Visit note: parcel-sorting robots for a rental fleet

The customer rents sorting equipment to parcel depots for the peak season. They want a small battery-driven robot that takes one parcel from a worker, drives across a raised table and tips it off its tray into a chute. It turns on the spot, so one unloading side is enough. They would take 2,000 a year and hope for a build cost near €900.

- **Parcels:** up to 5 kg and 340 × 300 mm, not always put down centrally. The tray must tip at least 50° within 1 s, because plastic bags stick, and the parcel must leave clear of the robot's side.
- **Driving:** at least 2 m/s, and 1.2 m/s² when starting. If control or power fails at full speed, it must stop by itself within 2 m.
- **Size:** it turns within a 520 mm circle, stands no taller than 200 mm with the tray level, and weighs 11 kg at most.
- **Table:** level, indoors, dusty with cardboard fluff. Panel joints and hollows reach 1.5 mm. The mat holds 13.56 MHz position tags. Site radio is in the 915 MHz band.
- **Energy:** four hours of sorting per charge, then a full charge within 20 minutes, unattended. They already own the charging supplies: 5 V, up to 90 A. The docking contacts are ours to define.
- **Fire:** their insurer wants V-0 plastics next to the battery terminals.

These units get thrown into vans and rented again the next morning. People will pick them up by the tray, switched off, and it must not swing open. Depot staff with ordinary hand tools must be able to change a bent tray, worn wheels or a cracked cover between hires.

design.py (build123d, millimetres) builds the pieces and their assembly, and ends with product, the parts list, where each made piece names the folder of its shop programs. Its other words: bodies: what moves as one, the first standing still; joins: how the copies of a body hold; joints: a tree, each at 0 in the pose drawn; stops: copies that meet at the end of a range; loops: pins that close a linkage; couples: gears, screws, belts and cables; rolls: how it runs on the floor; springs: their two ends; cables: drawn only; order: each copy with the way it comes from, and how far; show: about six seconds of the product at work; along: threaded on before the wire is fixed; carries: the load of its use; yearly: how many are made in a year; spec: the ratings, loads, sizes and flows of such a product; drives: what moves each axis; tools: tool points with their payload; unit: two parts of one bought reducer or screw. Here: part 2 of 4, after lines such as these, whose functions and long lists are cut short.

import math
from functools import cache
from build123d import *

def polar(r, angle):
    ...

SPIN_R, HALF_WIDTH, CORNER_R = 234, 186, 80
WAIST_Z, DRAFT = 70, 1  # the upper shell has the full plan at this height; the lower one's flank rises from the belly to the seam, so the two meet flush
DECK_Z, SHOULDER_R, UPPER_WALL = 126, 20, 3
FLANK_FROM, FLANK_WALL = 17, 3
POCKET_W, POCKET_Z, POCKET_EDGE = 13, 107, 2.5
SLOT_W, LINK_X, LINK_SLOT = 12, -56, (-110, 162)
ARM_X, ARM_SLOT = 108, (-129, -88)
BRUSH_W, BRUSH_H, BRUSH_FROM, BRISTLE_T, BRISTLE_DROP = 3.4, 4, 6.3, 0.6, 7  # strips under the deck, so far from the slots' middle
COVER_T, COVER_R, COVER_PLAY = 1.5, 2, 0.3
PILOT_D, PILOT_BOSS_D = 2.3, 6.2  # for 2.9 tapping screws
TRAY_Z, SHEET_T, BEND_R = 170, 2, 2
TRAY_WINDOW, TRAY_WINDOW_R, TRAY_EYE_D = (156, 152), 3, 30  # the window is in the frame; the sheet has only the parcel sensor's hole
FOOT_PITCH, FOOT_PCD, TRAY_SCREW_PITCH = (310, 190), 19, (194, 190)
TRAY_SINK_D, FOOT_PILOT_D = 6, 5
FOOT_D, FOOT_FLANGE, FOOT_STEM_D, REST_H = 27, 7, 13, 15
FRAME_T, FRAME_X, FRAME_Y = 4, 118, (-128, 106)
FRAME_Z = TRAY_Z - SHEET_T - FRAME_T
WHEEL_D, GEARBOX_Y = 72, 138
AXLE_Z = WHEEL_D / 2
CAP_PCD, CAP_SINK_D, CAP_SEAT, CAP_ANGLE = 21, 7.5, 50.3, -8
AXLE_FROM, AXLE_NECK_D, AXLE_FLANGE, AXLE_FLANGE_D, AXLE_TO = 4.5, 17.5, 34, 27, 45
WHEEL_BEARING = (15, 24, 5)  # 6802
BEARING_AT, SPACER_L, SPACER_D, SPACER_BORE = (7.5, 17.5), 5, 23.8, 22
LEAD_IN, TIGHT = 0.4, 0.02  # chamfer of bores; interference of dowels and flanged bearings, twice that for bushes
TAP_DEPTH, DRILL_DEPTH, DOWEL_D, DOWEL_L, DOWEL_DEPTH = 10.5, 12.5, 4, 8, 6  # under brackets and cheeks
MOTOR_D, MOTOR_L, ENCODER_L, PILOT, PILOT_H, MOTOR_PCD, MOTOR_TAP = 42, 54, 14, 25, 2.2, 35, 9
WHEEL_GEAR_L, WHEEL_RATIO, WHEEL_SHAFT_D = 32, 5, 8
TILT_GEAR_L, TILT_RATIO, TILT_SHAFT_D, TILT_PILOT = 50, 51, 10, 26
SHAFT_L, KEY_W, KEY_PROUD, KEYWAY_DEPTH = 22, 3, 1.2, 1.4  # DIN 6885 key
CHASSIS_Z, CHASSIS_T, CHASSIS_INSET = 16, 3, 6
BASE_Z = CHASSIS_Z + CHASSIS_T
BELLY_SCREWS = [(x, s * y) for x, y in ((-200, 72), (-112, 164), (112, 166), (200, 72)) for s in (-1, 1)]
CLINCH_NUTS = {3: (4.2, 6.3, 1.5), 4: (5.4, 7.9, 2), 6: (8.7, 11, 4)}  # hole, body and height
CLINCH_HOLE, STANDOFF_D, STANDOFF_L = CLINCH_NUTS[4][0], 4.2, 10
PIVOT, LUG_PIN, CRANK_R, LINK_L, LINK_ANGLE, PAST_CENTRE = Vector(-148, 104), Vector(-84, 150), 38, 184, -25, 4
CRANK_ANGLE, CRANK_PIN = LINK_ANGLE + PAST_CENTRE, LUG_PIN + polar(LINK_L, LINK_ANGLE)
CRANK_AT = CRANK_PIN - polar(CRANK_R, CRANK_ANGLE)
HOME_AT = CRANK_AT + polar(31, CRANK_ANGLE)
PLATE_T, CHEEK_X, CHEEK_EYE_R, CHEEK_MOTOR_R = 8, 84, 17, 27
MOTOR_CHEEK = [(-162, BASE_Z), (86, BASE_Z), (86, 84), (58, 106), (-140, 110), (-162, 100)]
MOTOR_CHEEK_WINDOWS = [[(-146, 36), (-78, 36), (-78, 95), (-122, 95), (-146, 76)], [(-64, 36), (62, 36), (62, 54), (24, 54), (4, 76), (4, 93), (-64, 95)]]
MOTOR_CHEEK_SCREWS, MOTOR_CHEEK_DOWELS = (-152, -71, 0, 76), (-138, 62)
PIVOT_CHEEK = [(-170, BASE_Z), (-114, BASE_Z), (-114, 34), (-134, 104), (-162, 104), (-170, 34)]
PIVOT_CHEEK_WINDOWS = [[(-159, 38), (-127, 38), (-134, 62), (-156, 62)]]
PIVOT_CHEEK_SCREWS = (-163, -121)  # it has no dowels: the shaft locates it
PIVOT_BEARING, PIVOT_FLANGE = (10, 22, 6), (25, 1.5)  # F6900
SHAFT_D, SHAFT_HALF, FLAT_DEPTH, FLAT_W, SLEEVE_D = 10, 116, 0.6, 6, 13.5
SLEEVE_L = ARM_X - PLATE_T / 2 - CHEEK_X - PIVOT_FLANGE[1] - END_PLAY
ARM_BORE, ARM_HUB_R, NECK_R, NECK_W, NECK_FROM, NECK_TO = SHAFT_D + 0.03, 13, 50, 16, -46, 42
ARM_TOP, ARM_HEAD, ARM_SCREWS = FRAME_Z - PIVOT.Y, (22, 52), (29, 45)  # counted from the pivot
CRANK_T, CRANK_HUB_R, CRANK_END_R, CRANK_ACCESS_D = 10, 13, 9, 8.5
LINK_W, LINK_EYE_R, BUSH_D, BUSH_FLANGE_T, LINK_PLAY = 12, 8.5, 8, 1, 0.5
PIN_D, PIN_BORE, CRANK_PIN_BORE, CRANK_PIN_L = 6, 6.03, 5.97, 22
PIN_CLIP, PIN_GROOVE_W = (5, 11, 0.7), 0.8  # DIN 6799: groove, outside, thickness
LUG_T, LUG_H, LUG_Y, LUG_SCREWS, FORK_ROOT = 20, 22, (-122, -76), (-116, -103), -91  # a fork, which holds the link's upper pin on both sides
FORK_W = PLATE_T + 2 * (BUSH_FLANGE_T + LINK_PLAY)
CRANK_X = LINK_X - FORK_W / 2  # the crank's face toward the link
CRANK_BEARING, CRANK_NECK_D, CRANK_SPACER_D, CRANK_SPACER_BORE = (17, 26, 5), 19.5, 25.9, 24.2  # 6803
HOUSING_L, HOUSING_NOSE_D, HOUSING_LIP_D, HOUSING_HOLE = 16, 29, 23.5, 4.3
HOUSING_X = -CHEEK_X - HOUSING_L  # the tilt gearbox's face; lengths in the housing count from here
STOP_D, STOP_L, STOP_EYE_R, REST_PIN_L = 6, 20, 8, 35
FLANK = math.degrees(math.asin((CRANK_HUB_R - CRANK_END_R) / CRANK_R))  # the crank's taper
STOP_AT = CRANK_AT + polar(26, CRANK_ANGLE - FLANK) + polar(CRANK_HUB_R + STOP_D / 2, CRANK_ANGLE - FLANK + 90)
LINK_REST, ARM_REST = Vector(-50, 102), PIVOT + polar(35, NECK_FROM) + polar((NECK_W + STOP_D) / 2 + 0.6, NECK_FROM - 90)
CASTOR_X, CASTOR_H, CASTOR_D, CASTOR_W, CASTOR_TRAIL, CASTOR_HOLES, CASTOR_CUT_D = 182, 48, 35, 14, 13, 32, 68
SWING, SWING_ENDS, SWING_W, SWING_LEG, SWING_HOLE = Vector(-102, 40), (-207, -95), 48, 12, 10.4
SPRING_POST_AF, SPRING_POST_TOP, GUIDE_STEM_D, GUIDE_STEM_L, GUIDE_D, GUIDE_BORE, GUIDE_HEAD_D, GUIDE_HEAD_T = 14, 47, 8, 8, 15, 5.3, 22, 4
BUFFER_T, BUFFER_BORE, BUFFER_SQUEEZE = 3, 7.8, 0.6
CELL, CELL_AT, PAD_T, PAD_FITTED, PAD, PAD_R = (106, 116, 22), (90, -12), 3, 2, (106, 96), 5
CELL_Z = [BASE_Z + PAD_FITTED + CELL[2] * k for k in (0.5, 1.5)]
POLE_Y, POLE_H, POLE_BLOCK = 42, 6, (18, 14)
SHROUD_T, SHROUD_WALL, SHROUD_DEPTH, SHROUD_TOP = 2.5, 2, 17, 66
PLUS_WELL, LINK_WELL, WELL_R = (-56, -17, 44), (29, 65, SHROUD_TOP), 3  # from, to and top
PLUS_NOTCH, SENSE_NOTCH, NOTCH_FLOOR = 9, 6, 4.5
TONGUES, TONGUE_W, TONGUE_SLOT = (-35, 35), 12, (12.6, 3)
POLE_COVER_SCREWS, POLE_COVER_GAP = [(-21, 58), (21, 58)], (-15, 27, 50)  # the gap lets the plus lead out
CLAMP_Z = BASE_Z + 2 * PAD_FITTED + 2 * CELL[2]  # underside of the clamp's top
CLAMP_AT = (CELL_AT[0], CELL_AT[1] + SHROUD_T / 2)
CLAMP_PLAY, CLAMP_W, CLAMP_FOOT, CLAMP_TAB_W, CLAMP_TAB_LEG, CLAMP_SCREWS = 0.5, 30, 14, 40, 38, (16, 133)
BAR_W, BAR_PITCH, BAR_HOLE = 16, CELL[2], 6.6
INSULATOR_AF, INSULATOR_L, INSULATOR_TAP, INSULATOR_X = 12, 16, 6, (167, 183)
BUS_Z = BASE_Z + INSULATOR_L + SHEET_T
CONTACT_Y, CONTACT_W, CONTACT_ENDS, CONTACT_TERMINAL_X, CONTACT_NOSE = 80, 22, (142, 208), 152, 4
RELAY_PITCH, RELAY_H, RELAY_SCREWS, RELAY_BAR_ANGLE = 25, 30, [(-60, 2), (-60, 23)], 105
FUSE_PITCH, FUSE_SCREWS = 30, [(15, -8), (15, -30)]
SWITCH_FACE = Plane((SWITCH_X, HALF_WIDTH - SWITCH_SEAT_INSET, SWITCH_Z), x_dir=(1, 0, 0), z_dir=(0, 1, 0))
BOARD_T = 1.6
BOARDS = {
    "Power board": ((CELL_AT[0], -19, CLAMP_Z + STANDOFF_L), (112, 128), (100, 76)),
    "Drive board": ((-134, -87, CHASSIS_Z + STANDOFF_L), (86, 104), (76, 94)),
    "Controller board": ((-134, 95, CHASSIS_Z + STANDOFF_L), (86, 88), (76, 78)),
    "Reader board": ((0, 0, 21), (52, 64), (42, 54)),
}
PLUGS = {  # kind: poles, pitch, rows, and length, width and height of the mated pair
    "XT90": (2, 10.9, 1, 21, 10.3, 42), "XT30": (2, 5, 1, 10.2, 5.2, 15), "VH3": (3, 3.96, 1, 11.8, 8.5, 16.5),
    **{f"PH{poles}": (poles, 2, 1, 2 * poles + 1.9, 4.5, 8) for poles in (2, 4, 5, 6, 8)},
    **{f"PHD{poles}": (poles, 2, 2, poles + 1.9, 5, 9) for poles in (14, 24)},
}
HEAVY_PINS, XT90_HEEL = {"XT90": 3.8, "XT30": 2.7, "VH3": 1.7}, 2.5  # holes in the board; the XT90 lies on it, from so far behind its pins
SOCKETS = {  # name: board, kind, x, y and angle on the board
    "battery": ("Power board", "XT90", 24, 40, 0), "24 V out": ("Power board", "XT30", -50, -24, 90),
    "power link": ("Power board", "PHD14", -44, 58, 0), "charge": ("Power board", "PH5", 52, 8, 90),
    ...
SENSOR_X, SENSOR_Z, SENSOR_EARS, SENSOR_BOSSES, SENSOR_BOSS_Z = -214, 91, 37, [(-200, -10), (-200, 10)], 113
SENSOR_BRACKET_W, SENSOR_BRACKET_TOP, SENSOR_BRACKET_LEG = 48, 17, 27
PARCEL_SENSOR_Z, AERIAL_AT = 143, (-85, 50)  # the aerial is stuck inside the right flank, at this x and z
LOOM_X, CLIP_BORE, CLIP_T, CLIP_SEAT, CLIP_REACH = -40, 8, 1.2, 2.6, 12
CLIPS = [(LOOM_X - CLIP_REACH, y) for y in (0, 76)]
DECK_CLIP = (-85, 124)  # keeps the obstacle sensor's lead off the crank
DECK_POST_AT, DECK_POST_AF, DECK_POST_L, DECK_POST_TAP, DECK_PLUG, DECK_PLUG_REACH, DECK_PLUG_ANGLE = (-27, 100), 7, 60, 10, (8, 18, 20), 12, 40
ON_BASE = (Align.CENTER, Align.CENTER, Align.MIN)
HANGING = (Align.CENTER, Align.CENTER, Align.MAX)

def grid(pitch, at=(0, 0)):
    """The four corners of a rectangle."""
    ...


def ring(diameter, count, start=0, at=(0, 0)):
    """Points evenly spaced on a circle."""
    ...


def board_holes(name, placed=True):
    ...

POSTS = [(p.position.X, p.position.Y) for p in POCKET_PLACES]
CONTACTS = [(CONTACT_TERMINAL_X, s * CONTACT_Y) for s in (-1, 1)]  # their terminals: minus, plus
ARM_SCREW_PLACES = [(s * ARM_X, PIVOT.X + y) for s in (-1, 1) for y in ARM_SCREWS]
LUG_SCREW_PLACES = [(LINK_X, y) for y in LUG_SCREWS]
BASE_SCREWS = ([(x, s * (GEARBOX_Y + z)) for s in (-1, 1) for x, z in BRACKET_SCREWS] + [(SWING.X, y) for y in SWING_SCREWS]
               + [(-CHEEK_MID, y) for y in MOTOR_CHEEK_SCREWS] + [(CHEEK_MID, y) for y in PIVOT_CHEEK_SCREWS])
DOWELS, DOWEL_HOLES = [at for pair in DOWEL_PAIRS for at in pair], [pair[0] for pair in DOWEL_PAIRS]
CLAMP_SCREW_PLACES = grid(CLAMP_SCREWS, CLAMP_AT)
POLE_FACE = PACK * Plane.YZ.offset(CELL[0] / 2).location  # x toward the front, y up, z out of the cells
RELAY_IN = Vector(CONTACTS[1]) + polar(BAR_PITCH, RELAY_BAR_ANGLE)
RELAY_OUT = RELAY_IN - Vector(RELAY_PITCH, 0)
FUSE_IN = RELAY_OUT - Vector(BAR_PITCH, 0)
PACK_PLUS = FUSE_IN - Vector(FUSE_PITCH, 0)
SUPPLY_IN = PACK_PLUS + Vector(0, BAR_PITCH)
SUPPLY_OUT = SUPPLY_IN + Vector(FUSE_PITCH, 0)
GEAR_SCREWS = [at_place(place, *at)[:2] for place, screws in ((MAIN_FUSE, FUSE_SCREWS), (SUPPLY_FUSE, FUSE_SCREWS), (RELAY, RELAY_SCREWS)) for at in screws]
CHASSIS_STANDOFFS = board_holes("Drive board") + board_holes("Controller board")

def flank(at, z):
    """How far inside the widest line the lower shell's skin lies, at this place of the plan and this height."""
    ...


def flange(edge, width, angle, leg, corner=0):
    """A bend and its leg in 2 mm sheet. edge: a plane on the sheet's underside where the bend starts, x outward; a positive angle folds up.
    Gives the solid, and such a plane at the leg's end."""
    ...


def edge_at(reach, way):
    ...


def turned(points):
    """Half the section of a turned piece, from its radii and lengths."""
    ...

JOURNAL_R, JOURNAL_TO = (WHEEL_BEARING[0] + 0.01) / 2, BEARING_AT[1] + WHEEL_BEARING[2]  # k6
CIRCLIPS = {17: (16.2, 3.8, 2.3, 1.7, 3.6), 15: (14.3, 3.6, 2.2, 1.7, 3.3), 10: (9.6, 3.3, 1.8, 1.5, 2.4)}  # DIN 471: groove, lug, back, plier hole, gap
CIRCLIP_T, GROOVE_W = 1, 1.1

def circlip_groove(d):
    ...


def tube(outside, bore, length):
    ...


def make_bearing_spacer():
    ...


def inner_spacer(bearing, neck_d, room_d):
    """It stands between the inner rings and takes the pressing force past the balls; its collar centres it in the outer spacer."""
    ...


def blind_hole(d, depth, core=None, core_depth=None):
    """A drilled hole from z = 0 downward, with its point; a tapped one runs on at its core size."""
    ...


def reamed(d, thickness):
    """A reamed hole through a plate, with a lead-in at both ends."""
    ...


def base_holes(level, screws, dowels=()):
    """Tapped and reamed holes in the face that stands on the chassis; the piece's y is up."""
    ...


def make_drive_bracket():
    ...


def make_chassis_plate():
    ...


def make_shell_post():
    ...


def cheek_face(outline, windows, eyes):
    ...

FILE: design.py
def motor_cheek_face():
    return cheek_face(MOTOR_CHEEK, MOTOR_CHEEK_WINDOWS, [(PIVOT, CHEEK_EYE_R), (CRANK_AT, CHEEK_MOTOR_R), (STOP_AT, STOP_EYE_R)])


def pivot_cheek_face():
    return cheek_face(PIVOT_CHEEK, PIVOT_CHEEK_WINDOWS, [(PIVOT, CHEEK_EYE_R)])


def seat(d, face):
    """A bored seat through a cheek, with its lead-in at z = face."""
    with BuildPart() as bore:
        Cylinder(d / 2, PLATE_T, align=ON_BASE)
        with Locations(Location((0, 0, face), (180 if face else 0, 0, 0))):
            Cone(d / 2 + LEAD_IN, d / 2, LEAD_IN, align=ON_BASE)
    return bore.part


TILT_SCREWS = ring(MOTOR_PCD, 4, CRANK_ANGLE, tuple(CRANK_AT))


def make_motor_cheek():
    with BuildPart() as cheek:
        extrude(motor_cheek_face(), amount=PLATE_T)
        add([Pos(PIVOT) * seat(PIVOT_BEARING[1] - TIGHT, 0), Pos(CRANK_AT) * seat(HOUSING_NOSE_D, 0)], mode=Mode.SUBTRACT)
        with Locations(STOP_AT, LINK_REST):
            add(reamed(STOP_D - TIGHT, PLATE_T), mode=Mode.SUBTRACT)
        with Locations(*TILT_SCREWS):
            Hole(HOUSING_HOLE / 2)
        with Locations(HOME_AT):  # M8 x 1
            Hole(4)
        add(base_holes(BASE_Z, [(y, PLATE_T / 2) for y in MOTOR_CHEEK_SCREWS], [(y, PLATE_T / 2) for y in MOTOR_CHEEK_DOWELS]), mode=Mode.SUBTRACT)
    return cheek.part


def make_pivot_cheek():
    with BuildPart() as cheek:
        extrude(pivot_cheek_face(), amount=PLATE_T)
        add([Pos(PIVOT) * seat(PIVOT_BEARING[1] - TIGHT, PLATE_T), Pos(ARM_REST) * reamed(STOP_D - TIGHT, PLATE_T)], mode=Mode.SUBTRACT)
        add(base_holes(BASE_Z, [(y, PLATE_T / 2) for y in PIVOT_CHEEK_SCREWS]), mode=Mode.SUBTRACT)
    return cheek.part


SHAFT_GROOVE = ARM_X + PLATE_T / 2


def make_pivot_shaft():
    with BuildPart() as shaft:
        Cylinder(SHAFT_D / 2, 2 * SHAFT_HALF)
        chamfer(shaft.edges().filter_by(GeomType.CIRCLE), 0.5)
        with Locations((0, 0, SHAFT_GROOVE), (0, 0, -SHAFT_GROOVE - GROOVE_W)):
            add(circlip_groove(SHAFT_D), mode=Mode.SUBTRACT)
        with Locations((0, SHAFT_D - FLAT_DEPTH, ARM_X), (0, SHAFT_D - FLAT_DEPTH, -ARM_X)):  # flats for the arms' set screws
            Box(SHAFT_D, SHAFT_D, FLAT_W, mode=Mode.SUBTRACT)
    return shaft.part


def make_pivot_sleeve():
    return tube(SLEEVE_D, SHAFT_D + 0.2, SLEEVE_L)


def arm_face():
    """A gooseneck about the pivot, so that it passes the deck at one place all through the swing."""
    inner, outer = NECK_R - NECK_W / 2, NECK_R + NECK_W / 2
    side, shoulder = polar(NECK_W / 2, NECK_FROM + 90), (ARM_HEAD[1], math.sqrt(outer**2 - ARM_HEAD[1] ** 2))
    with BuildSketch() as face:
        with BuildLine():
            Polyline(polar(inner, NECK_TO), (ARM_HEAD[0], ARM_TOP - 17), (ARM_HEAD[0], ARM_TOP), (ARM_HEAD[1], ARM_TOP), shoulder)
            low = polar(math.sqrt(outer**2 - side.length**2), NECK_FROM) - side
            high = polar(math.sqrt(inner**2 - side.length**2), NECK_FROM) + side
            RadiusArc(shoulder, low, outer)
            Polyline(low, -side, side, high)
            RadiusArc(high, polar(inner, NECK_TO), -inner)
        make_face()
        Circle(ARM_HUB_R)
        fillet([v for v in face.vertices() if v.Y < ARM_TOP - 1 and v.X > -1 and abs(v.Y) > 0.1], 5)
    return face.sketch


def make_tray_arm():
    down = lambda x, y: Location((x, y, PLATE_T / 2), (-90, 0, 0))
    with BuildPart() as arm:
        extrude(arm_face(), amount=PLATE_T, dir=(0, 0, 1))
        add(reamed(ARM_BORE, PLATE_T), mode=Mode.SUBTRACT)
        with Locations(*[down(x, ARM_TOP) for x in ARM_SCREWS]):
            add(blind_hole(4, TAP_DEPTH, 3.3, DRILL_DEPTH), mode=Mode.SUBTRACT)
        with Locations(down(0, 0)):  # set screw
            Cylinder(2, ARM_HUB_R + 1, align=ON_BASE, mode=Mode.SUBTRACT)
    return arm.part


def crank_face():
    hub, end = polar(CRANK_HUB_R, 90 - FLANK), Vector(CRANK_R, 0) + polar(CRANK_END_R, 90 - FLANK)
    with BuildSketch() as face:
        with BuildLine():
            ThreePointArc(hub, (-CRANK_HUB_R, 0), (hub.X, -hub.Y))
            Line((hub.X, -hub.Y), (end.X, -end.Y))
            ThreePointArc((end.X, -end.Y), (CRANK_R + CRANK_END_R, 0), end)
            Line(end, hub)
        make_face()
    return face.sketch


CRANK_JOURNAL_R, CRANK_SEAT = (CRANK_BEARING[0] + 0.01) / 2, CRANK_X - CRANK_T - HOUSING_X  # k6
CRANK_BORE, CRANK_SHAFT_TO = 2 * CRANK_JOURNAL_R - 2 * TIGHT, CRANK_SEAT + CRANK_T


def make_crank():
    """It is pressed onto its shaft up to the shoulder."""
    with BuildPart() as crank:
        extrude(crank_face(), amount=CRANK_T, dir=(0, 0, 1))
        add(reamed(CRANK_BORE, CRANK_T), mode=Mode.SUBTRACT)
        with Locations((CRANK_R, 0)):
            add(reamed(CRANK_PIN_BORE, CRANK_T), mode=Mode.SUBTRACT)
        with Locations((MOTOR_PCD / 2, 0)):  # lets a gearbox screw and its driver through
            Hole(CRANK_ACCESS_D / 2)
        with Locations(Location((0, 0, CRANK_T / 2), (0, -90, 0))):  # set screw
            Cylinder(2, CRANK_HUB_R + 1, align=ON_BASE, mode=Mode.SUBTRACT)
    return crank.part


PIN_GROOVE = CRANK_T + BUSH_FLANGE_T + PLATE_T + 2 * LINK_PLAY


def make_crank_pin():
    """It is pressed through the crank, flush with its back; an E-clip keeps the link on."""
    with BuildPart() as pin:
        Cylinder(PIN_D / 2, CRANK_PIN_L, align=ON_BASE)
        chamfer(pin.edges().filter_by(GeomType.CIRCLE), 0.3)
        with Locations((0, 0, PIN_GROOVE)):
            add(tube(2 * PIN_D, PIN_CLIP[0], PIN_GROOVE_W), mode=Mode.SUBTRACT)
    return pin.part


CRANK_JOURNAL = [(CRANK_JOURNAL_R - 0.5, AXLE_FROM), (CRANK_JOURNAL_R, AXLE_FROM + 0.5), (CRANK_JOURNAL_R, JOURNAL_TO), (CRANK_NECK_D / 2, JOURNAL_TO)]
CRANK_SPIGOT = [(CRANK_NECK_D / 2, CRANK_SEAT), (CRANK_JOURNAL_R, CRANK_SEAT), (CRANK_JOURNAL_R, CRANK_SHAFT_TO - 0.5), (CRANK_JOURNAL_R - 0.5, CRANK_SHAFT_TO)]
CRANK_SHAFT_BORE = [(TILT_SHAFT_D / 2, CRANK_SHAFT_TO), (TILT_SHAFT_D / 2, AXLE_FROM + LEAD_IN), (TILT_SHAFT_D / 2 + LEAD_IN, AXLE_FROM)]


def make_crank_shaft():
    """It runs in its own two bearings, so the gearbox gives only torque, by the whole length of its key."""
    with BuildPart() as shaft:
        revolve(turned(CRANK_JOURNAL + CRANK_SPIGOT + CRANK_SHAFT_BORE), Axis.Z)
        with Locations((0, 0, BEARING_AT[0] - GROOVE_W)):
            add(circlip_groove(CRANK_BEARING[0]), mode=Mode.SUBTRACT)
        with BuildSketch():
            Rectangle(TILT_SHAFT_D / 2 + KEYWAY_DEPTH, KEY_W, align=(Align.MIN, Align.CENTER))
        extrude(amount=CRANK_SHAFT_TO, mode=Mode.SUBTRACT)
        with Locations((FLAT_DEPTH - CRANK_JOURNAL_R, 0, CRANK_SEAT + 1)):  # flat for the set screw, opposite the key
            Box(2 * FLAT_DEPTH, CRANK_NECK_D, CRANK_T, align=(Align.MAX, Align.CENTER, Align.MIN), mode=Mode.SUBTRACT)
    return shaft.part


HOUSING_TO, NOSE_R = HOUSING_L + PLATE_T - 0.2, HOUSING_NOSE_D / 2 - 0.01
HOUSING_BODY = [(MOTOR_D / 2 - 0.5, 0), (MOTOR_D / 2, 0.5)]
HOUSING_NOSE = [(MOTOR_D / 2, HOUSING_L), (NOSE_R, HOUSING_L), (NOSE_R, HOUSING_TO - 0.4), (NOSE_R - 0.4, HOUSING_TO)]
HOUSING_BORE = [(HOUSING_LIP_D / 2, HOUSING_TO), (HOUSING_LIP_D / 2, JOURNAL_TO), (CRANK_BEARING[1] / 2, JOURNAL_TO), (CRANK_BEARING[1] / 2, LEAD_IN), (CRANK_BEARING[1] / 2 + LEAD_IN, 0)]


def make_crank_housing():
    """One bore takes the gearbox's pilot and both 6803 bearings; the nose locates it in the cheek."""
    with BuildPart() as housing:
        revolve(turned(HOUSING_BODY + HOUSING_NOSE + HOUSING_BORE), Axis.Z)
        with Locations(*ring(MOTOR_PCD, 4)):
            Hole(HOUSING_HOLE / 2)
    return housing.part


def make_crank_spacer():
    return tube(CRANK_SPACER_D, CRANK_SPACER_BORE, SPACER_L)


def make_crank_shaft_spacer():
    return inner_spacer(CRANK_BEARING, CRANK_NECK_D, CRANK_SPACER_BORE)


def link_face():
    with BuildSketch() as face:
        Rectangle(LINK_L, LINK_W, align=(Align.MIN, Align.CENTER))
        with Locations((0, 0), (LINK_L, 0)):
            Circle(LINK_EYE_R)
        fillet([v for v in face.vertices() if abs(abs(v.Y) - LINK_W / 2) < 0.01], 12)
    return face.sketch


def make_link():
    with BuildPart() as link:
        extrude(link_face(), amount=PLATE_T)
        with Locations((0, 0), (LINK_L, 0)):
            add(reamed(BUSH_D, PLATE_T), mode=Mode.SUBTRACT)
    return link.part


def make_link_lug():
    with BuildPart() as lug:
        with Locations((LUG_Y[0], FRAME_Z)):
            Box(LUG_Y[1] - LUG_Y[0], LUG_H, LUG_T, align=(Align.MIN, Align.MAX, Align.CENTER))
        with BuildSketch(Plane.XZ.offset(-FRAME_Z)):
            SlotCenterPoint((LUG_Y[1], 0), (FORK_ROOT, 0), FORK_W)
        extrude(amount=LUG_H, mode=Mode.SUBTRACT)
        with Locations((LUG_PIN.X, LUG_PIN.Y, -LUG_T / 2)):
            add(reamed(PIN_BORE, LUG_T), mode=Mode.SUBTRACT)
        with Locations(*[Location((y, FRAME_Z, 0), (-90, 0, 0)) for y in LUG_SCREWS]):
            add(blind_hole(4, TAP_DEPTH, 3.3, DRILL_DEPTH), mode=Mode.SUBTRACT)
    return lug.part


def frame_face():
    with BuildSketch() as face:
        with Locations((0, FRAME_Y[0])):
            RectangleRounded(2 * FRAME_X, FRAME_Y[1] - FRAME_Y[0], 6, align=(Align.CENTER, Align.MIN))
        RectangleRounded(*TRAY_WINDOW, TRAY_WINDOW_R, mode=Mode.SUBTRACT)
    return face.sketch


def make_tray_frame():
    with BuildPart() as frame:
        extrude(frame_face(), amount=FRAME_T)
        with Locations(*[(x, y, FRAME_T) for x, y in ARM_SCREW_PLACES + LUG_SCREW_PLACES]):
            CounterSinkHole(2.25, 4.5, FRAME_T, 90)
        with Locations(*grid(TRAY_SCREW_PITCH)):
            Hole(1.5)
    return frame.part


FOOT_L = TRAY_Z - SHEET_T - DECK_Z - REST_H
FOOT_STEM = [(0, -FOOT_L), (FOOT_STEM_D / 2 - 0.5, -FOOT_L), (FOOT_STEM_D / 2, 0.5 - FOOT_L), (FOOT_STEM_D / 2, -FOOT_FLANGE), (FOOT_D / 2 - 0.5, -FOOT_FLANGE), (FOOT_D / 2, 0.5 - FOOT_FLANGE)]
FOOT_TOP = [(FOOT_D / 2, 0), (FOOT_PILOT_D / 2, 0), (FOOT_PILOT_D / 2, SHEET_T - 0.3), (FOOT_PILOT_D / 2 - 0.3, SHEET_T), (0, SHEET_T)]


def make_tray_foot():
    with BuildPart() as foot:
        revolve(turned(FOOT_STEM + FOOT_TOP), Axis.Z)
        with Locations(*ring(FOOT_PCD, 4)):
            Hole(1.5, FOOT_FLANGE)
    return foot.part


# ---------------------------------------------------------------- battery, charge path and boards

CLAMP_TOP = (CELL[1] + 2 * (CLAMP_PLAY - BEND_R), CELL[0] + SHROUD_T + 2 * (CLAMP_PLAY - BEND_R))
CLAMP_LEG = CLAMP_Z - BASE_Z - 2 * BEND_R - SHEET_T
CLAMP_STANDOFFS = [(x - CLAMP_AT[0], y - CLAMP_AT[1]) for x, y in board_holes("Power board")]


def make_battery_clamp():
    with BuildPart() as clamp:
        Box(*CLAMP_TOP, SHEET_T, align=ON_BASE)
        for way in (0, 180):
            add(flange(edge_at(CLAMP_TOP[0] / 2, way), CLAMP_TAB_W, -90, CLAMP_TAB_LEG, 3)[0])
            leg, end = flange(edge_at(CLAMP_TOP[1] / 2, way + 90), CLAMP_W, -90, CLAMP_LEG)
            add([leg, flange(end, CLAMP_W, 90, CLAMP_FOOT, 3)[0]])
        with Locations(*CLAMP_STANDOFFS):
            Hole(STANDOFF_D / 2)
        with GridLocations(*CLAMP_SCREWS, 2, 2):
            Cylinder(2.25, 4 * CELL[2] + 20, mode=Mode.SUBTRACT)
    return clamp.part


def make_battery_pad():
    with BuildPart() as pad:
        with BuildSketch():
            RectangleRounded(*PAD, PAD_R)
        extrude(amount=PAD_T)
    return pad.part


def well(start, end, top, inset=0):
    with BuildSketch() as outline:
        with Locations((start + inset, BASE_Z + inset)):
            RectangleRounded(end - start - 2 * inset, top - BASE_Z - 2 * inset, WELL_R - inset, align=(Align.MIN, Align.MIN))
    return outline.sketch


def make_pole_shroud():
    with BuildPart() as shroud:
        with BuildSketch():
            add(well(PLUS_WELL[0], LINK_WELL[1], SHROUD_TOP))
            with Locations(*[(x, BASE_Z - CHASSIS_T / 2) for x in TONGUES]):
                Trapezoid(TONGUE_W, CHASSIS_T, 80, rotation=180)
        extrude(amount=SHROUD_T)
        for sizes in (PLUS_WELL, LINK_WELL):
            extrude(Pos(0, 0, SHROUD_T) * well(*sizes), amount=SHROUD_DEPTH - SHROUD_T, taper=DRAFT)
            extrude(Pos(0, 0, SHROUD_T) * well(*sizes, SHROUD_WALL), amount=SHROUD_DEPTH - SHROUD_T, taper=-DRAFT, mode=Mode.SUBTRACT)
        for x, z, width in ((PLUS_WELL[1], CELL_Z[0], PLUS_NOTCH), (LINK_WELL[1], CELL_Z[1], SENSE_NOTCH)):  # ways for the leads
            with BuildSketch(Plane.XY.offset(NOTCH_FLOOR)):
                with Locations((x, z)):
                    Rectangle(4 * SHROUD_WALL, width)
            extrude(amount=SHROUD_DEPTH, taper=-DRAFT, mode=Mode.SUBTRACT)
        with BuildSketch():  # windows for the poles
            with Locations(*[(s * POLE_Y, z) for s in (-1, 1) for z in CELL_Z]):
                RectangleRounded(POLE_BLOCK[0] + 1, POLE_BLOCK[1] + 1, 1)
        extrude(amount=SHROUD_T, mode=Mode.SUBTRACT)
        with Locations(*[(x, y, SHROUD_T) for x, y in POLE_COVER_SCREWS]):
            Cone(PILOT_BOSS_D / 2 + 0.25, PILOT_BOSS_D / 2, SHROUD_DEPTH - SHROUD_T, align=ON_BASE)
            Cone(PILOT_D / 2 - 0.13, PILOT_D / 2 + 0.02, SHROUD_DEPTH - SHROUD_T, align=ON_BASE, mode=Mode.SUBTRACT)
    return shroud.part


def make_pole_cover():
    start, end, top = POLE_COVER_GAP
    low = BASE_Z + 0.5
    with BuildPart() as plate:
        with BuildSketch() as face:
            Polygon((PLUS_WELL[0], low), (start, low), (start, top), (end, top), (end, low), (LINK_WELL[1], low), (LINK_WELL[1], SHROUD_TOP), (PLUS_WELL[0], SHROUD_TOP), align=None)
            fillet(face.vertices(), WELL_R)
            with Locations(*POLE_COVER_SCREWS):
                Circle(1.6, mode=Mode.SUBTRACT)
        extrude(amount=COVER_T)
    return plate.part


def bar_face():
    with BuildSketch() as face:
        SlotCenterToCenter(BAR_PITCH, BAR_W)
        with GridLocations(BAR_PITCH, 0, 2, 1):
            Circle(BAR_HOLE / 2, mode=Mode.SUBTRACT)
    return face.sketch


def make_link_bar():
    with BuildPart() as bar:
        extrude(bar_face(), amount=SHEET_T)
    return bar.part


def contact_face():
    """A blade, about its terminal."""
    start, end = (x - CONTACT_TERMINAL_X for x in CONTACT_ENDS)
    with BuildSketch() as face:
        with Locations((start, 0)):
            Rectangle(end - start, CONTACT_W, align=(Align.MIN, Align.CENTER))
        fillet(face.vertices(), CONTACT_NOSE)
        with Locations(*[(x - CONTACT_TERMINAL_X, 0) for x in INSULATOR_X]):
            Circle(2.25, mode=Mode.SUBTRACT)
    return face.sketch


def make_charge_contact():
    with BuildPart() as contact:
        extrude(contact_face(), amount=SHEET_T)
        Hole(CLINCH_NUTS[6][0] / 2)
    return contact.part


SENSOR_BEND_X = SENSOR_X + BEND_R + SHEET_T
SENSOR_DROP = SENSOR_BOSS_Z - SHEET_T - SENSOR_Z


def sensor_bracket_face():
    with BuildSketch() as face:
        Rectangle(SENSOR_BRACKET_TOP, SENSOR_BRACKET_W, align=(Align.MIN, Align.CENTER))
        fillet(face.vertices().group_by(Axis.X)[-1], 3)
        with Locations(*[(x - SENSOR_BEND_X, y) for x, y in SENSOR_BOSSES]):
            Circle(1.7, mode=Mode.SUBTRACT)
    return face.sketch


def make_sensor_bracket():
    with BuildPart() as bracket:
        extrude(sensor_bracket_face(), amount=SHEET_T)
        add(flange(edge_at(0, 180), SENSOR_BRACKET_W, -90, SENSOR_BRACKET_LEG, 3)[0])
        with Locations(*[Location((0, s * SENSOR_EARS / 2, -SENSOR_DROP), (0, 90, 0)) for s in (-1, 1)]):
            Hole(CLINCH_NUTS[3][0] / 2)
    return bracket.part

def bare_board(name):
    with BuildPart() as board:
        with BuildSketch():
            RectangleRounded(*BOARDS[name][1], 2)
            with Locations(*board_holes(name, False)):
                Circle(1.6, mode=Mode.SUBTRACT)
            for on_board, kind, x, y, angle in SOCKETS.values():
                if on_board == name and kind in HEAVY_PINS:
                    with Locations(Location((x, y), angle)), GridLocations(PLUGS[kind][1], 0, PLUGS[kind][0], 1):
                        Circle(HEAVY_PINS[kind] / 2, mode=Mode.SUBTRACT)
        extrude(amount=BOARD_T)
    return board.part


def make_power_board():
    return bare_board("Power board")


def make_drive_board():
    return bare_board("Drive board")


def make_controller_board():
    return bare_board("Controller board")


def make_reader_board():
    return bare_board("Reader board")


# ---------------------------------------------------------------- bought parts

SOCKET_HEADS = {3: (5.5, 3, 2.5), 4: (7, 4, 3), 5: (8.5, 5, 4)}  # ISO 4762: head, height, key
BUTTON_HEADS = {3: (5.7, 1.65, 2), 4: (7.6, 2.2, 2.5), 5: (9.5, 2.75, 3), 6: (10.5, 3.3, 4)}  # ISO 7380


def screw(head, d, length, top, key=None):
    """A screw from its head's outline; key: the hexagon socket, or else a cross recess."""
    with BuildPart() as piece:
        revolve(turned([(0, top), *head, (d / 2, 0.12 * d - length), (0.38 * d, -length), (0, -length)]), Axis.Z)
        with BuildSketch(Plane.XY.offset(top)):
            if key:
                RegularPolygon(key / 2, 6, major_radius=False)
            else:
                Rectangle(d, 0.22 * d)
                Rectangle(0.22 * d, d)
        extrude(amount=-0.35 * d, mode=Mode.SUBTRACT)
    return piece.part


def make_socket_screw(d, length):
    head, high, key = SOCKET_HEADS[d]
    return screw([(0.45 * head, high), (head / 2, 0.9 * high), (head / 2, 0), (d / 2, 0)], d, length, high, key)


def make_button_screw(d, length):
    head, high, key = BUTTON_HEADS[d]
    return screw([(0.62 * key, high), (0.36 * head, 0.72 * high), (0.45 * head, 0.4 * high), (head / 2, 0.15 * high), (head / 2, 0), (d / 2, 0)], d, length, high, key)


FLANGE_HEADS, WASHER_D, WASHER_T = {3: (6.9, 0.7), 4: (9.2, 0.8)}, 10, 1  # ISO 7380-2: flange and its thickness


def make_flange_screw(d, length):
    with BuildPart() as piece:
        add(make_button_screw(d, length))
        Cylinder(FLANGE_HEADS[d][0] / 2, FLANGE_HEADS[d][1], align=ON_BASE)
    return piece.part


def make_washer_screw(d, length):
    """Its captive conical washer is pressed flat on z = 0."""
    with BuildPart() as piece:
        with Locations((0, 0, WASHER_T)):
            add(make_button_screw(d, length))
        Cylinder(WASHER_D / 2, WASHER_T, align=ON_BASE)
    return piece.part


def make_sunk_screw(d, length, head, key=None):
    return screw([(head / 2, 0), (d / 2, (d - head) / 2)], d, length, 0, key)


def make_tapping_screw():
    with BuildPart() as piece:
        add(screw([(1.8, 2.4), (2.75, 1.4), (2.75, 0), (1.45, 0)], 2.9, 7.2, 2.4))
        with Locations((0, 0, -6.8)):
            Cone(0.3, 1.45, 2.7, align=HANGING)
    return piece.part


def make_set_screw():
    return screw([(2, 0)], 4, 8, 0, 2)


def make_shoulder_screw(length):  # ISO 7379
    return screw([(4.6, length + 4.5), (5, length + 4.1), (5, length), (3, length), (3, 0), (1.93, 0), (1.93, -2.4), (2.5, -2.4)], 5, 9.5, length + 4.5, 3)


def make_bush(length):
    r, top = BUSH_D / 2 + TIGHT, BUSH_FLANGE_T
    with BuildPart() as bush:
        revolve(turned([(3.03, top), (6, top), (6, 0), (r, 0), (r, top + 0.5 - length), (r - 0.3, top - length), (3.03, top - length)]), Axis.Z)
    return bush.part


def make_dowel(d, length):
    with BuildPart() as dowel:
        Cylinder(d / 2, length, align=ON_BASE)
        chamfer(dowel.edges().filter_by(GeomType.CIRCLE), d / 10)
    return dowel.part


def make_hex_standoff(across_flats, length, depth):  # M4
    with BuildPart() as standoff:
        Cylinder(0.59 * across_flats, length, align=ON_BASE)
        chamfer(standoff.edges().filter_by(GeomType.CIRCLE), 0.08 * across_flats)
        with BuildSketch():
            RegularPolygon(across_flats / 2, 6, major_radius=False, rotation=30)
        extrude(amount=length, mode=Mode.INTERSECT)
        with Locations((0, 0, 0), (0, 0, length - depth)):
            Cylinder(2, depth, align=ON_BASE, mode=Mode.SUBTRACT)
    return standoff.part


def make_clinch_nut(d):
    hole, body, high = CLINCH_NUTS[d]
    with BuildPart() as nut:
        revolve(turned([(d / 2, high), (body / 2, high), (body / 2, 0), (hole / 2, 0), (hole / 2, -0.9), (d / 2, -0.9)]), Axis.Z)
    return nut.part


def make_insert(d, length):
    with BuildPart() as insert:
        Cylinder(d / 2 + 0.5, length, align=HANGING)
        Hole(d / 2)
    return insert.part


def make_lock_nut():
    with BuildPart() as nut:
        with BuildSketch():
            RegularPolygon(6.5, 6, major_radius=False)
            Circle(4, mode=Mode.SUBTRACT)
        extrude(amount=4)
    return nut.part


def make_washer():  # ISO 7089 M5, 300 HV
    return tube(WASHER_D, 5.3, WASHER_T)


def make_nylon_nut():  # ISO 7040 M5
    with BuildPart() as nut:
        with BuildSketch():
            RegularPolygon(4, 6, major_radius=False)
        extrude(amount=4.7)
        revolve(turned([(0, 0), (4, 0), (4.7, 0.5), (4.7, 4.2), (4, 4.7), (0, 4.7)]), Axis.Z, mode=Mode.INTERSECT)
        with Locations((0, 0, 4.7)):
            Cone(3.75, 3.2, 1.5, align=ON_BASE)
        Hole(2.5)
    return nut.part


def make_e_clip(groove, outside, thickness):  # DIN 6799
    with BuildPart() as clip:
        with BuildSketch():
            Circle(outside / 2)
            Circle(groove / 2, mode=Mode.SUBTRACT)
            Rectangle(outside, 0.82 * groove, align=(Align.MIN, Align.CENTER), mode=Mode.SUBTRACT)
        extrude(amount=thickness)
    return clip.part


def make_circlip(d):
    groove, lug, back, hole, gap = CIRCLIPS[d]
    r, across = groove / 2, gap / 2 + hole
    with BuildPart() as clip:
        with BuildSketch():
            with Locations((0, 0.2 * back)):
                Circle(r + 0.8 * back)
            with Locations((-across, -0.6 * r), (across, -0.6 * r)):
                Rectangle(2 * hole, r + lug, align=(Align.CENTER, Align.MAX))
            Circle(r + lug, mode=Mode.INTERSECT)
            Circle(r, mode=Mode.SUBTRACT)
            Rectangle(gap, r + 2 * lug, align=(Align.CENTER, Align.MAX), mode=Mode.SUBTRACT)
            with Locations(*[(s * across, -math.sqrt((r + lug - hole) ** 2 - across**2)) for s in (-1, 1)]):
                Circle(hole / 2, mode=Mode.SUBTRACT)
        extrude(amount=CIRCLIP_T)
    return clip.part


def race(size):
    return size[0] + 0.32 * (size[1] - size[0])


def make_inner_ring(size):
    with BuildPart() as inner:
        add(tube(race(size), size[0], size[2]))
        chamfer(inner.edges().filter_by(GeomType.CIRCLE).group_by(SortBy.RADIUS)[0], 0.3)
    return inner.part


def make_outer_ring(size, flange_size=None):
    with BuildPart() as outer:
        Cylinder(size[1] / 2, size[2], align=ON_BASE)
        chamfer(outer.edges().filter_by(GeomType.CIRCLE), 0.3)
        if flange_size:
            Cylinder(flange_size[0] / 2, flange_size[1], align=ON_BASE)
        Hole(race(size) / 2 + 0.05)
    return outer.part


# A servo gearmotor: its front face lies on z = 0, the shaft points to +z. The motor's pieces count from the gearbox's back.
def make_gearbox(length, shaft, pilot):
    with BuildPart() as case:
        Cylinder(MOTOR_D / 2, length, align=HANGING)
        chamfer(case.edges().filter_by(GeomType.CIRCLE), 0.5)
        Cylinder(pilot / 2 - 0.02, PILOT_H, align=ON_BASE)
        with Locations((0, 0, -MOTOR_TAP - 2), (0, 0, 5 - length)):  # joints of front cover, ring gear and motor flange
            add(tube(MOTOR_D + 1, MOTOR_D - 0.8, 0.5), mode=Mode.SUBTRACT)
        with Locations(*ring(MOTOR_PCD, 4, 45)):
            Cylinder(2, MOTOR_TAP, align=HANGING, mode=Mode.SUBTRACT)
        Hole(shaft / 2 + 0.05)
        with Locations((0, 0, -MOTOR_TAP - 3)):
            Cylinder(MOTOR_D / 2 - 4, length - MOTOR_TAP - 7, align=HANGING, mode=Mode.SUBTRACT)
    return case.part


def make_planet_carrier(length, shaft):
    with BuildPart() as carrier:
        with Locations((0, 0, SHAFT_L)):
            Cylinder(shaft / 2 - 0.01, SHAFT_L + MOTOR_TAP + 4, align=HANGING)
        chamfer(carrier.edges().group_by(Axis.Z)[-1], 0.5)
        with BuildSketch(Plane.YZ.offset(shaft / 2 - 1)):  # key
            with Locations((0, SHAFT_L - 8.5)):
                SlotOverall(15, KEY_W - 0.02, rotation=90)
        extrude(amount=1 + KEY_PROUD)
        with Locations((0, 0, -MOTOR_TAP - 3.1)):
            Cylinder(MOTOR_D / 2 - 4.5, length - MOTOR_TAP - 7.2, align=HANGING)
        with Locations((0, 0, -length)):
            Cylinder(2.7, 12, align=ON_BASE, mode=Mode.SUBTRACT)
    return carrier.part


LEAD_R = MOTOR_D / 2 + 3


def make_motor_stator():
    with BuildPart() as stator:
        Cylinder(MOTOR_D / 2, MOTOR_L, align=HANGING)
        chamfer(stator.edges().filter_by(GeomType.CIRCLE), 0.5)
        with Locations((0, 0, -7), (0, 0, 12 - MOTOR_L)):  # end shields
            add(tube(MOTOR_D + 1, MOTOR_D - 0.8, 0.5), mode=Mode.SUBTRACT)
        with Locations(Location((0, 0, 6 - MOTOR_L), (-90, 0, 0))):  # grommet of the phase lead
            Cylinder(4, LEAD_R, align=ON_BASE)
        Hole(2.55)
        with Locations((0, 0, -8)):
            Cylinder(11, MOTOR_L - 21, align=HANGING, mode=Mode.SUBTRACT)
    return stator.part


def make_motor_rotor():
    with BuildPart() as rotor:
        with Locations((0, 0, 11)):
            Cylinder(2.5, MOTOR_L + 16, align=HANGING)
        with Locations((0, 0, -8.1)):
            Cylinder(10.6, MOTOR_L - 21.2, align=HANGING)
        with Locations((0, 0, -MOTOR_L - 3)):  # the encoder's magnet
            Cylinder(4, 3, align=HANGING)
    return rotor.part


def make_encoder():
    with BuildPart() as encoder:
        with Locations((0, 0, -MOTOR_L)):
            Cylinder(MOTOR_D / 2 - 2, ENCODER_L, align=HANGING)
        fillet(encoder.edges().group_by(Axis.Z)[0], 2)
        with Locations(Location((0, 0, -MOTOR_L - ENCODER_L / 2), (-90, 0, 0))):
            Cylinder(3.2, LEAD_R, align=ON_BASE)
        with Locations((0, 0, -MOTOR_L)):
            Cylinder(12, ENCODER_L - 6, align=HANGING, mode=Mode.SUBTRACT)
    return encoder.part


CASTOR_AXLE = (-CASTOR_TRAIL, 0, CASTOR_D / 2 - CASTOR_H)


def make_castor_top():
    with BuildPart() as top:
        with BuildSketch():
            RectangleRounded(CASTOR_HOLES + 10, CASTOR_HOLES + 10, 4)
            with GridLocations(CASTOR_HOLES, CASTOR_HOLES, 2, 2):
                Circle(2.25, mode=Mode.SUBTRACT)
        extrude(amount=-2)
        revolve(turned([(0, -2), (13, -2), (11, -4.9), (3, -4.9), (3, -9.6), (4.5, -9.6), (3.5, -11), (0, -11)]), Axis.Z)  # ball race and king pin
    return top.part


def make_castor_fork():
    with BuildPart() as fork:
        with BuildSketch(Plane.XZ):
            Polygon((-12, -7.5), (CASTOR_AXLE[0] - 5, CASTOR_AXLE[2]), (CASTOR_AXLE[0] + 4, CASTOR_AXLE[2] - 3), (12, -12), (12, -7.5), align=None)
            with Locations((CASTOR_AXLE[0], CASTOR_AXLE[2])):
                Circle(5.5)
        extrude(amount=CASTOR_W / 2 + 2.6, both=True)
        with Locations((0, 0, -9.5)):
            Box(3 * CASTOR_D, CASTOR_W + 2.2, CASTOR_H, align=HANGING, mode=Mode.SUBTRACT)
        with Locations((0, 0, -7.5)):
            Cone(14, 12, 2.5, align=ON_BASE)
        Hole(3.05)
        with Locations(Location(CASTOR_AXLE, (90, 0, 0))):
            Cylinder(2, CASTOR_W + 8)
    return fork.part


def make_castor_wheel():
    with BuildPart() as wheel:
        with Locations(Location(CASTOR_AXLE, (90, 0, 0))):
            Cylinder(CASTOR_D / 2, CASTOR_W)
            fillet(wheel.edges().filter_by(GeomType.CIRCLE), 3)
            Cylinder(5, CASTOR_W + 2)
            Hole(2.05)
    return wheel.part


def make_castor_buffer():
    return tube(GUIDE_D, BUFFER_BORE, BUFFER_T)


def make_rest_stud():
    with BuildPart() as stud:
        Cylinder(2, 13, align=ON_BASE)
        chamfer(stud.edges().group_by(Axis.Z)[-1], 0.4)
        Cylinder(6.5, 1.5, align=HANGING)
    return stud.part


def make_rest():
    with BuildPart() as rest:
        Cone(6.3, 7.5, REST_H, align=HANGING)
        fillet(rest.edges().group_by(Axis.Z)[0], 0.9)
        Cylinder(6.5, 1.5, align=HANGING, mode=Mode.SUBTRACT)
    return rest.part


TERMINAL_TAP = 12


def make_cell():
    with BuildPart() as cell:
        Box(*CELL)
        fillet(cell.edges().filter_by(Axis.X), 2)
        with Locations((CELL[0] / 2, -POLE_Y, 0), (CELL[0] / 2, POLE_Y, 0)):
            Box(2 * POLE_H, *POLE_BLOCK)
        with Locations(*[Location((CELL[0] / 2 + POLE_H, s * POLE_Y, 0), (0, 90, 0)) for s in (-1, 1)]):
            Hole(3, TERMINAL_TAP)
    return cell.part


def make_relay():
    """It stands on z = 0, with its first terminal over the origin."""
    with BuildPart() as relay:
        with Locations((-30, RELAY_PITCH / 2)):
            Box(42, 38, RELAY_H, align=ON_BASE)
        fillet(relay.edges().filter_by(Axis.Z), 3)
        with Locations((-28, RELAY_PITCH / 2)):
            Box(74, 32, 3, align=ON_BASE)
        with Locations((0, 0), (0, RELAY_PITCH)):
            Box(18, 16, BUS_Z - BASE_Z, align=ON_BASE)
            Hole(3)
        with Locations(*RELAY_SCREWS):
            Hole(2.25)
    return relay.part


def make_fuse():
    """It stands on z = 0, with its first terminal over the origin."""
    with BuildPart() as fuse:
        with Locations((6, -FUSE_PITCH / 2)):
            Box(28, FUSE_PITCH + 16, 3, align=ON_BASE)
        with Locations((0, -FUSE_PITCH / 2)):
            Box(12, FUSE_PITCH, BUS_Z - BASE_Z - 1, align=ON_BASE)
        with Locations((0, 0), (0, -FUSE_PITCH)):
            Box(16, 16, BUS_Z - BASE_Z, align=ON_BASE)
            Hole(3)
        with Locations(*FUSE_SCREWS):
            Hole(2.25)
    return fuse.part


HEAVY_LUG, LIGHT_LUG = (12, 2, 24, 7.5, 5.5, 11), (11, 2, 20.5, 6.8, 4.8, 9)  # palm, its thickness, end from the screw; barrel, its bore and length


def make_cable_lug(palm, thick, end, barrel, bore, crimp):
    with BuildPart() as lug:
        with BuildSketch():
            Circle(palm / 2)
            with Locations((palm / 4, 0)):
                Rectangle(palm / 2 + 0.2, palm)
            Circle(3.2, mode=Mode.SUBTRACT)
        extrude(amount=thick)
        with BuildSketch(Plane.YZ.offset(palm / 2)):  # the flat palm opens into the barrel
            with Locations((0, thick / 2)):
                RectangleRounded(palm, thick, 0.2 * thick)
        with BuildSketch(Plane.YZ.offset(end - crimp)):
            with Locations((0, barrel / 2)):
                RectangleRounded(barrel, barrel, barrel / 2 - 0.02)
        loft()
        with Locations(Location((end, 0, barrel / 2), (0, 90, 0))):
            Cylinder(barrel / 2, crimp, align=HANGING)
            Cylinder(bore / 2, crimp, align=HANGING, mode=Mode.SUBTRACT)
        with Locations((end - crimp + 1.3, 0, barrel)):  # to see that the wire is home
            Cylinder(0.8, barrel, mode=Mode.SUBTRACT)
    return lug.part


SENSE_LUG_T, SENSE_LUG_END = 0.8, 20


def make_sense_lug():
    with BuildPart() as lug:
        with BuildSketch():
            Circle(5.5)
            Rectangle(SENSE_LUG_END - 4, 4, align=(Align.MIN, Align.CENTER))
            Circle(3.2, mode=Mode.SUBTRACT)
        extrude(amount=SENSE_LUG_T)
        with Locations(Location((SENSE_LUG_END, 0, 2), (0, 90, 0))):
            Cylinder(2.2, 9, align=HANGING)
    return lug.part


def make_switch_housing():
    """The rim seats on z = 0, the rocker tips along x."""
    with BuildPart() as housing:
        Box(21, 15, 2, align=ON_BASE)
        fillet(housing.edges().filter_by(Axis.Z), 1)
        Box(18.9, 12.7, 12.5, align=HANGING)
        with BuildSketch(Plane.XZ):  # snap wedges
            Polygon((9.4, -2.4), (10.15, -2.9), (9.4, -8.1), align=None)
            mirror(about=Plane.YZ)
        extrude(amount=2.9, both=True)
        with Locations((0, 0, -4.6)):
            Box(16.9, 11.3, 10, align=ON_BASE, mode=Mode.SUBTRACT)
        with Locations(Location((0, 0, 1), (90, 0, 0))):
            Cylinder(0.65, 12.2, mode=Mode.SUBTRACT)
        with Locations((0, 0, -12.5), (7, 0, -12.5)):
            Box(0.8, 4.8, 7.5, align=HANGING)
    return housing.part


def make_switch_rocker():
    with BuildPart() as level:
        with BuildSketch(Plane.XZ):
            Circle(8.3)
            Polygon((0, 1.3), (8.3, 2.8), (8.3, -2), (-8.3, -2), (-8.3, 2.8), align=None, mode=Mode.INTERSECT)
        extrude(amount=5.5, both=True)
        Cylinder(0.6, 12.1, rotation=(90, 0, 0))
    with BuildPart() as rocker:
        with Locations(Location((0, 0, 1), (0, -10, 0))):
            add(level.part)
    return rocker.part


def make_home_sensor():
    with BuildPart() as sensor:
        Cylinder(4, 30, align=HANGING)
        chamfer(sensor.edges().filter_by(GeomType.CIRCLE), 0.5)
    return sensor.part


def make_range_sensor():
    """Its ears lie on z = 0, the lenses look along +z."""
    with BuildPart() as sensor:
        with BuildSketch():
            SlotCenterToCenter(SENSOR_EARS, 8)
            with GridLocations(SENSOR_EARS, 0, 2, 1):
                Circle(1.6, mode=Mode.SUBTRACT)
        extrude(amount=2)
        Box(28, 13, 10, align=ON_BASE)
        with Locations((-7, 0, 10), (7, 0, 10)):
            Cylinder(4.5, 2, align=ON_BASE)
    return sensor.part


def make_parcel_sensor():
    with BuildPart() as sensor:
        with BuildSketch():
            SlotCenterToCenter(SENSOR_EARS, 8)
            with GridLocations(SENSOR_EARS, 0, 2, 1):
                Circle(1.6, mode=Mode.SUBTRACT)
        extrude(amount=-2)
        Box(24, 13, 10)
        Cylinder(4, 6.5, align=ON_BASE)
    return sensor.part


def make_aerial():
    with BuildPart() as aerial:
        Box(12, 50, 0.8, align=HANGING)
    return aerial.part


def make_brush(length):
    """It hangs from z = 0, with its back toward +x. Its bristles reach the slot's middle; they are drawn swept down, as link and arms part them."""
    with BuildPart() as brush:
        Box(BRUSH_W, length, BRUSH_H, align=(Align.MIN, Align.CENTER, Align.MAX))
        with Locations((0, 0, -1)):
            Box(BRISTLE_T, length, BRISTLE_DROP - 1, align=(Align.MAX, Align.CENTER, Align.MAX))
    return brush.part


def make_plug(kind):
    """A keyed header with its latched plug in it."""
    length, width, high = PLUGS[kind][3:]
    with BuildPart() as plug:
        Box(length, width, 0.7 * high, align=ON_BASE)
        chamfer(plug.edges().filter_by(Axis.Z).group_by(Axis.X)[0], 0.2 * width)
        Box(length - 1.4, width - 1.4, high, align=ON_BASE)
        with Locations((0, width / 2 - 0.7, 0.7 * high)):
            Box(0.4 * length, 1.2, 0.3 * high, align=ON_BASE)
    return plug.part


def make_deck_connector():
    """A socket with its plug in it; the screw passes through its ear, at the origin."""
    with BuildPart() as connector:
        with BuildSketch():
            Circle(4.5)
            Rectangle(DECK_PLUG_REACH, 9, align=(Align.MIN, Align.CENTER))
            Circle(2.2, mode=Mode.SUBTRACT)
        extrude(amount=2)
        with Locations((DECK_PLUG_REACH, 0)):
            Box(*DECK_PLUG[:2], 0.6 * DECK_PLUG[2], align=ON_BASE)
            Box(DECK_PLUG[0] - 2, DECK_PLUG[1] - 2, DECK_PLUG[2], align=ON_BASE)
        with Locations((DECK_PLUG_REACH + DECK_PLUG[0] / 2, 0, 0.4 * DECK_PLUG[2])):  # latch
            Box(3, 6, 0.5 * DECK_PLUG[2], align=ON_BASE)
    return connector.part


def make_cable_clip():
    """The cable runs along y above the origin, the screw passes beside it."""
    r, bend, high, leg = CLIP_BORE / 2 + CLIP_T / 2, 1 + CLIP_T / 2, CLIP_BORE / 2 + CLIP_T, CLIP_SEAT - CLIP_T / 2
    fall = math.asin((high - leg - bend) / (r + bend))
    knee, end = (r + bend) * math.cos(fall), CLIP_REACH + 5
    with BuildPart() as clip:
        with BuildLine(Plane.XZ) as band:
            Line((end, CLIP_T / 2), (0, CLIP_T / 2))
            CenterArc((0, high), r, -90, -270 - math.degrees(fall))
            CenterArc((knee, leg + bend), bend, 180 - math.degrees(fall), 90 + math.degrees(fall))
            Line((knee, leg), (end, leg))
        with BuildSketch(Plane((end, 0, CLIP_T / 2), x_dir=(0, 1, 0), z_dir=(-1, 0, 0))):
            Rectangle(10, CLIP_T)
        sweep(path=band.line)
        with Locations((CLIP_REACH, 0)):
            Cylinder(2.2, 10, mode=Mode.SUBTRACT)
        fillet(clip.edges().filter_by(Axis.Z).group_by(Axis.X)[-1], 4)
    return clip.part


# ---------------------------------------------------------------- places

UPSIDE_DOWN = Rot(180, 0, 0)
DRIVES = [Rot(0, 0, way) * Plane.XZ.offset(GEARBOX_Y).location * Pos(0, AXLE_Z) for way in (0, 180)]  # left, right
WHEELS = [place * Rot(0, 0, CAP_ANGLE) for place in DRIVES]
WHEEL_MOTORS = [place * Pos(0, 0, -WHEEL_GEAR_L) for place in DRIVES]
CASTORS = [Pos(s * CASTOR_X, 0, CASTOR_H) * Rot(0, 0, 180) for s in (-1, 1)]  # front, rear


def across(x, at=(0, 0), angle=0):
    """A place in the tilt unit: z along the robot's x."""
    return Plane.YZ.offset(x).location * Location(tuple(at)[:2], angle)


def in_flank(x, z):
    """A place inside the lower shell's right flank, with z outward."""
    wall = lambda a, b: Vector(a, HALF_WIDTH - FLANK_WALL - flank(Vector(a, HALF_WIDTH), b), b)
    along, up = wall(x + 1, z) - wall(x - 1, z), wall(x, z + 1) - wall(x, z - 1)
    return Plane(wall(x, z), x_dir=along, z_dir=up.cross(along)).location


def on_bus(at, angle=0, lift=0):
    x, y = tuple(at)[:2]
    return Location((x, y, BUS_Z + lift), angle)


SWING_PIN = [Plane.XZ.offset(s * SWING_W / 2).location * Pos(SWING) * turn for s, turn in ((1, Location()), (-1, UPSIDE_DOWN))]  # its two ends, z outward
TILT_DRIVE, TILT_MOTOR = across(HOUSING_X, CRANK_AT, CRANK_ANGLE), across(HOUSING_X - TILT_GEAR_L, CRANK_AT)
TILT_STATOR, TILT_ENCODER = TILT_MOTOR * Rot(0, 0, 90), TILT_MOTOR * Rot(0, 0, 180)
HOME_SENSOR = across(CRANK_X - CRANK_T - 1.5, HOME_AT)
CRANK = TILT_DRIVE * Pos(0, 0, CRANK_SEAT)
PIVOT_BEARINGS = [across(-CHEEK_X - PIVOT_FLANGE[1], PIVOT), across(CHEEK_X + PIVOT_FLANGE[1], PIVOT) * UPSIDE_DOWN]
LINK_FACE, LUG_BACK = LINK_X - PLATE_T / 2, across(LINK_X - LUG_T / 2, LUG_PIN)
PLUS_POLE, MINUS_POLE, *LINK_POLES = (POLE_FACE * Pos(s * POLE_Y, z, POLE_H) for s in (-1, 1) for z in CELL_Z)
HEAVY_LUGS = [PLUS_POLE, on_bus(PACK_PLUS, -90, SHEET_T), MINUS_POLE * Rot(0, 0, 90), on_bus(CONTACTS[0], 38)]
LIGHT_LUGS = [on_bus(SUPPLY_OUT, 125), MINUS_POLE * Pos(0, 0, HEAVY_LUG[1]) * Rot(0, 0, 180)]
SENSE_LUG, DOCK_LUG = LINK_POLES[1] * Pos(0, 0, SHEET_T), on_bus(CONTACTS[1], 40, SHEET_T)
BARS = [LINK_POLES[0] * Rot(0, 0, 90), on_bus(CONTACTS[1], RELAY_BAR_ANGLE), on_bus(FUSE_IN), on_bus(PACK_PLUS, 90)]
POLE_SCREWS = [pole * Pos(0, 0, grip) for pole, grip in ((PLUS_POLE, HEAVY_LUG[1]), (MINUS_POLE, HEAVY_LUG[1] + LIGHT_LUG[1]), (LINK_POLES[0], SHEET_T), (LINK_POLES[1], SHEET_T + SENSE_LUG_T))]
BAR_SCREWS = [on_bus(at, 0, grip) for at, grip in ((CONTACTS[1], SHEET_T + SENSE_LUG_T), (RELAY_IN, SHEET_T), (RELAY_OUT, SHEET_T), (FUSE_IN, SHEET_T),
                                                   (PACK_PLUS, SHEET_T + HEAVY_LUG[1]), (SUPPLY_IN, SHEET_T), (SUPPLY_OUT, LIGHT_LUG[1]), (CONTACTS[0], HEAVY_LUG[1]))]
SWITCH, AERIAL = SWITCH_FACE.location, in_flank(*AERIAL_AT) * Rot(0, 0, 90)
DECK_SOCKET = Location((*DECK_POST_AT, BASE_Z + DECK_POST_L), DECK_PLUG_ANGLE)
HUNG_CLIP = Pos(*DECK_CLIP, SENSOR_BOSS_Z) * Rot(0, 0, 90) * UPSIDE_DOWN * Pos(-CLIP_REACH, 0)
RANGE_SENSOR = Plane((SENSOR_X, 0, SENSOR_Z), x_dir=(0, 1, 0), z_dir=(-1, 0, 0)).location


def socket_place(name):
    board, kind, x, y, angle = SOCKETS[name]
    lying = Location((0, -XT90_HEEL, PLUGS[kind][4] / 2), (-90, 0, 0)) if kind == "XT90" else Location()
    return Pos(*BOARDS[board][0]) * Location((x, y, BOARD_T), angle) * lying


def sockets_of(kind):
    return [name for name, socket in SOCKETS.items() if socket[1] == kind]


def on(points, z, turn=Location()):
    return [Pos(x, y, z) * turn for x, y in points]


def beside_slot(x, slot):
    """The places of the two brushes along a slot in the deck."""
    return [Location((x, sum(slot) / 2, DECK_Z - UPPER_WALL), way) * Pos(BRUSH_FROM, 0) for way in (0, 180)]


def placed(piece, places):
    return [place * piece for place in places]


if __name__ == "__main__":
    stator, rotor, encoder = make_motor_stator(), make_motor_rotor(), make_encoder()
    m3x6, m3x10, m4x6, m4x8, m4x12 = (make_button_screw(*size) for size in ((3, 6), (3, 10), (4, 6), (4, 8), (4, 12)))
    m6x12, bush, sense_lug, fuse = make_washer_screw(6, 12), make_bush(8), make_sense_lug(), make_fuse()
    tapping, clinch_nut, standoff, set_screw, pad = make_tapping_screw(), make_clinch_nut(4), tube(STANDOFF_D, 3, STANDOFF_L), make_set_screw(), make_battery_pad()
    m3_sunk, m4_sunk = make_sunk_screw(3, 6, TRAY_SINK_D), make_sunk_screw(4, 12, 8.96, 2.5)
    assembly = Compound(children=[
        Pos(0, 0, CHASSIS_Z) * make_chassis_plate(),  # Chassis plate-1
        *placed(clinch_nut, on(BELLY_SCREWS, BASE_Z) + on(CLAMP_SCREW_PLACES + GEAR_SCREWS + CLIPS, CHASSIS_Z, UPSIDE_DOWN)),  # Clinch nut
        *placed(standoff, on(CHASSIS_STANDOFFS, CHASSIS_Z) + on(board_holes("Power board"), CLAMP_Z)),  # Standoff
        *placed(make_dowel(DOWEL_D, DOWEL_L), on(DOWELS, CHASSIS_Z)),  # Dowel
        *placed(m4x12, on(BASE_SCREWS, CHASSIS_Z, UPSIDE_DOWN)),  # Base screw
        *placed(make_shell_post(), on(POSTS, BASE_Z)),  # Shell post
        *placed(m3x10, on(POSTS, CHASSIS_Z, UPSIDE_DOWN)),  # Post screw
        *placed(make_flange_screw(3, 10), on(POSTS, POCKET_Z)),  # Shell screw
        # wheel drives
        *placed(make_drive_bracket(), DRIVES),  # Drive bracket
        *placed(make_outer_ring(WHEEL_BEARING), [d * Pos(0, 0, z) for d in DRIVES for z in BEARING_AT]),  # Wheel bearing outer ring
        *placed(make_inner_ring(WHEEL_BEARING), [d * Pos(0, 0, z) for d in DRIVES for z in BEARING_AT]),  # Wheel bearing inner ring
        *placed(make_bearing_spacer(), [d * Pos(0, 0, z - SPACER_L) for d in DRIVES for z in BEARING_AT]),  # Bearing spacer
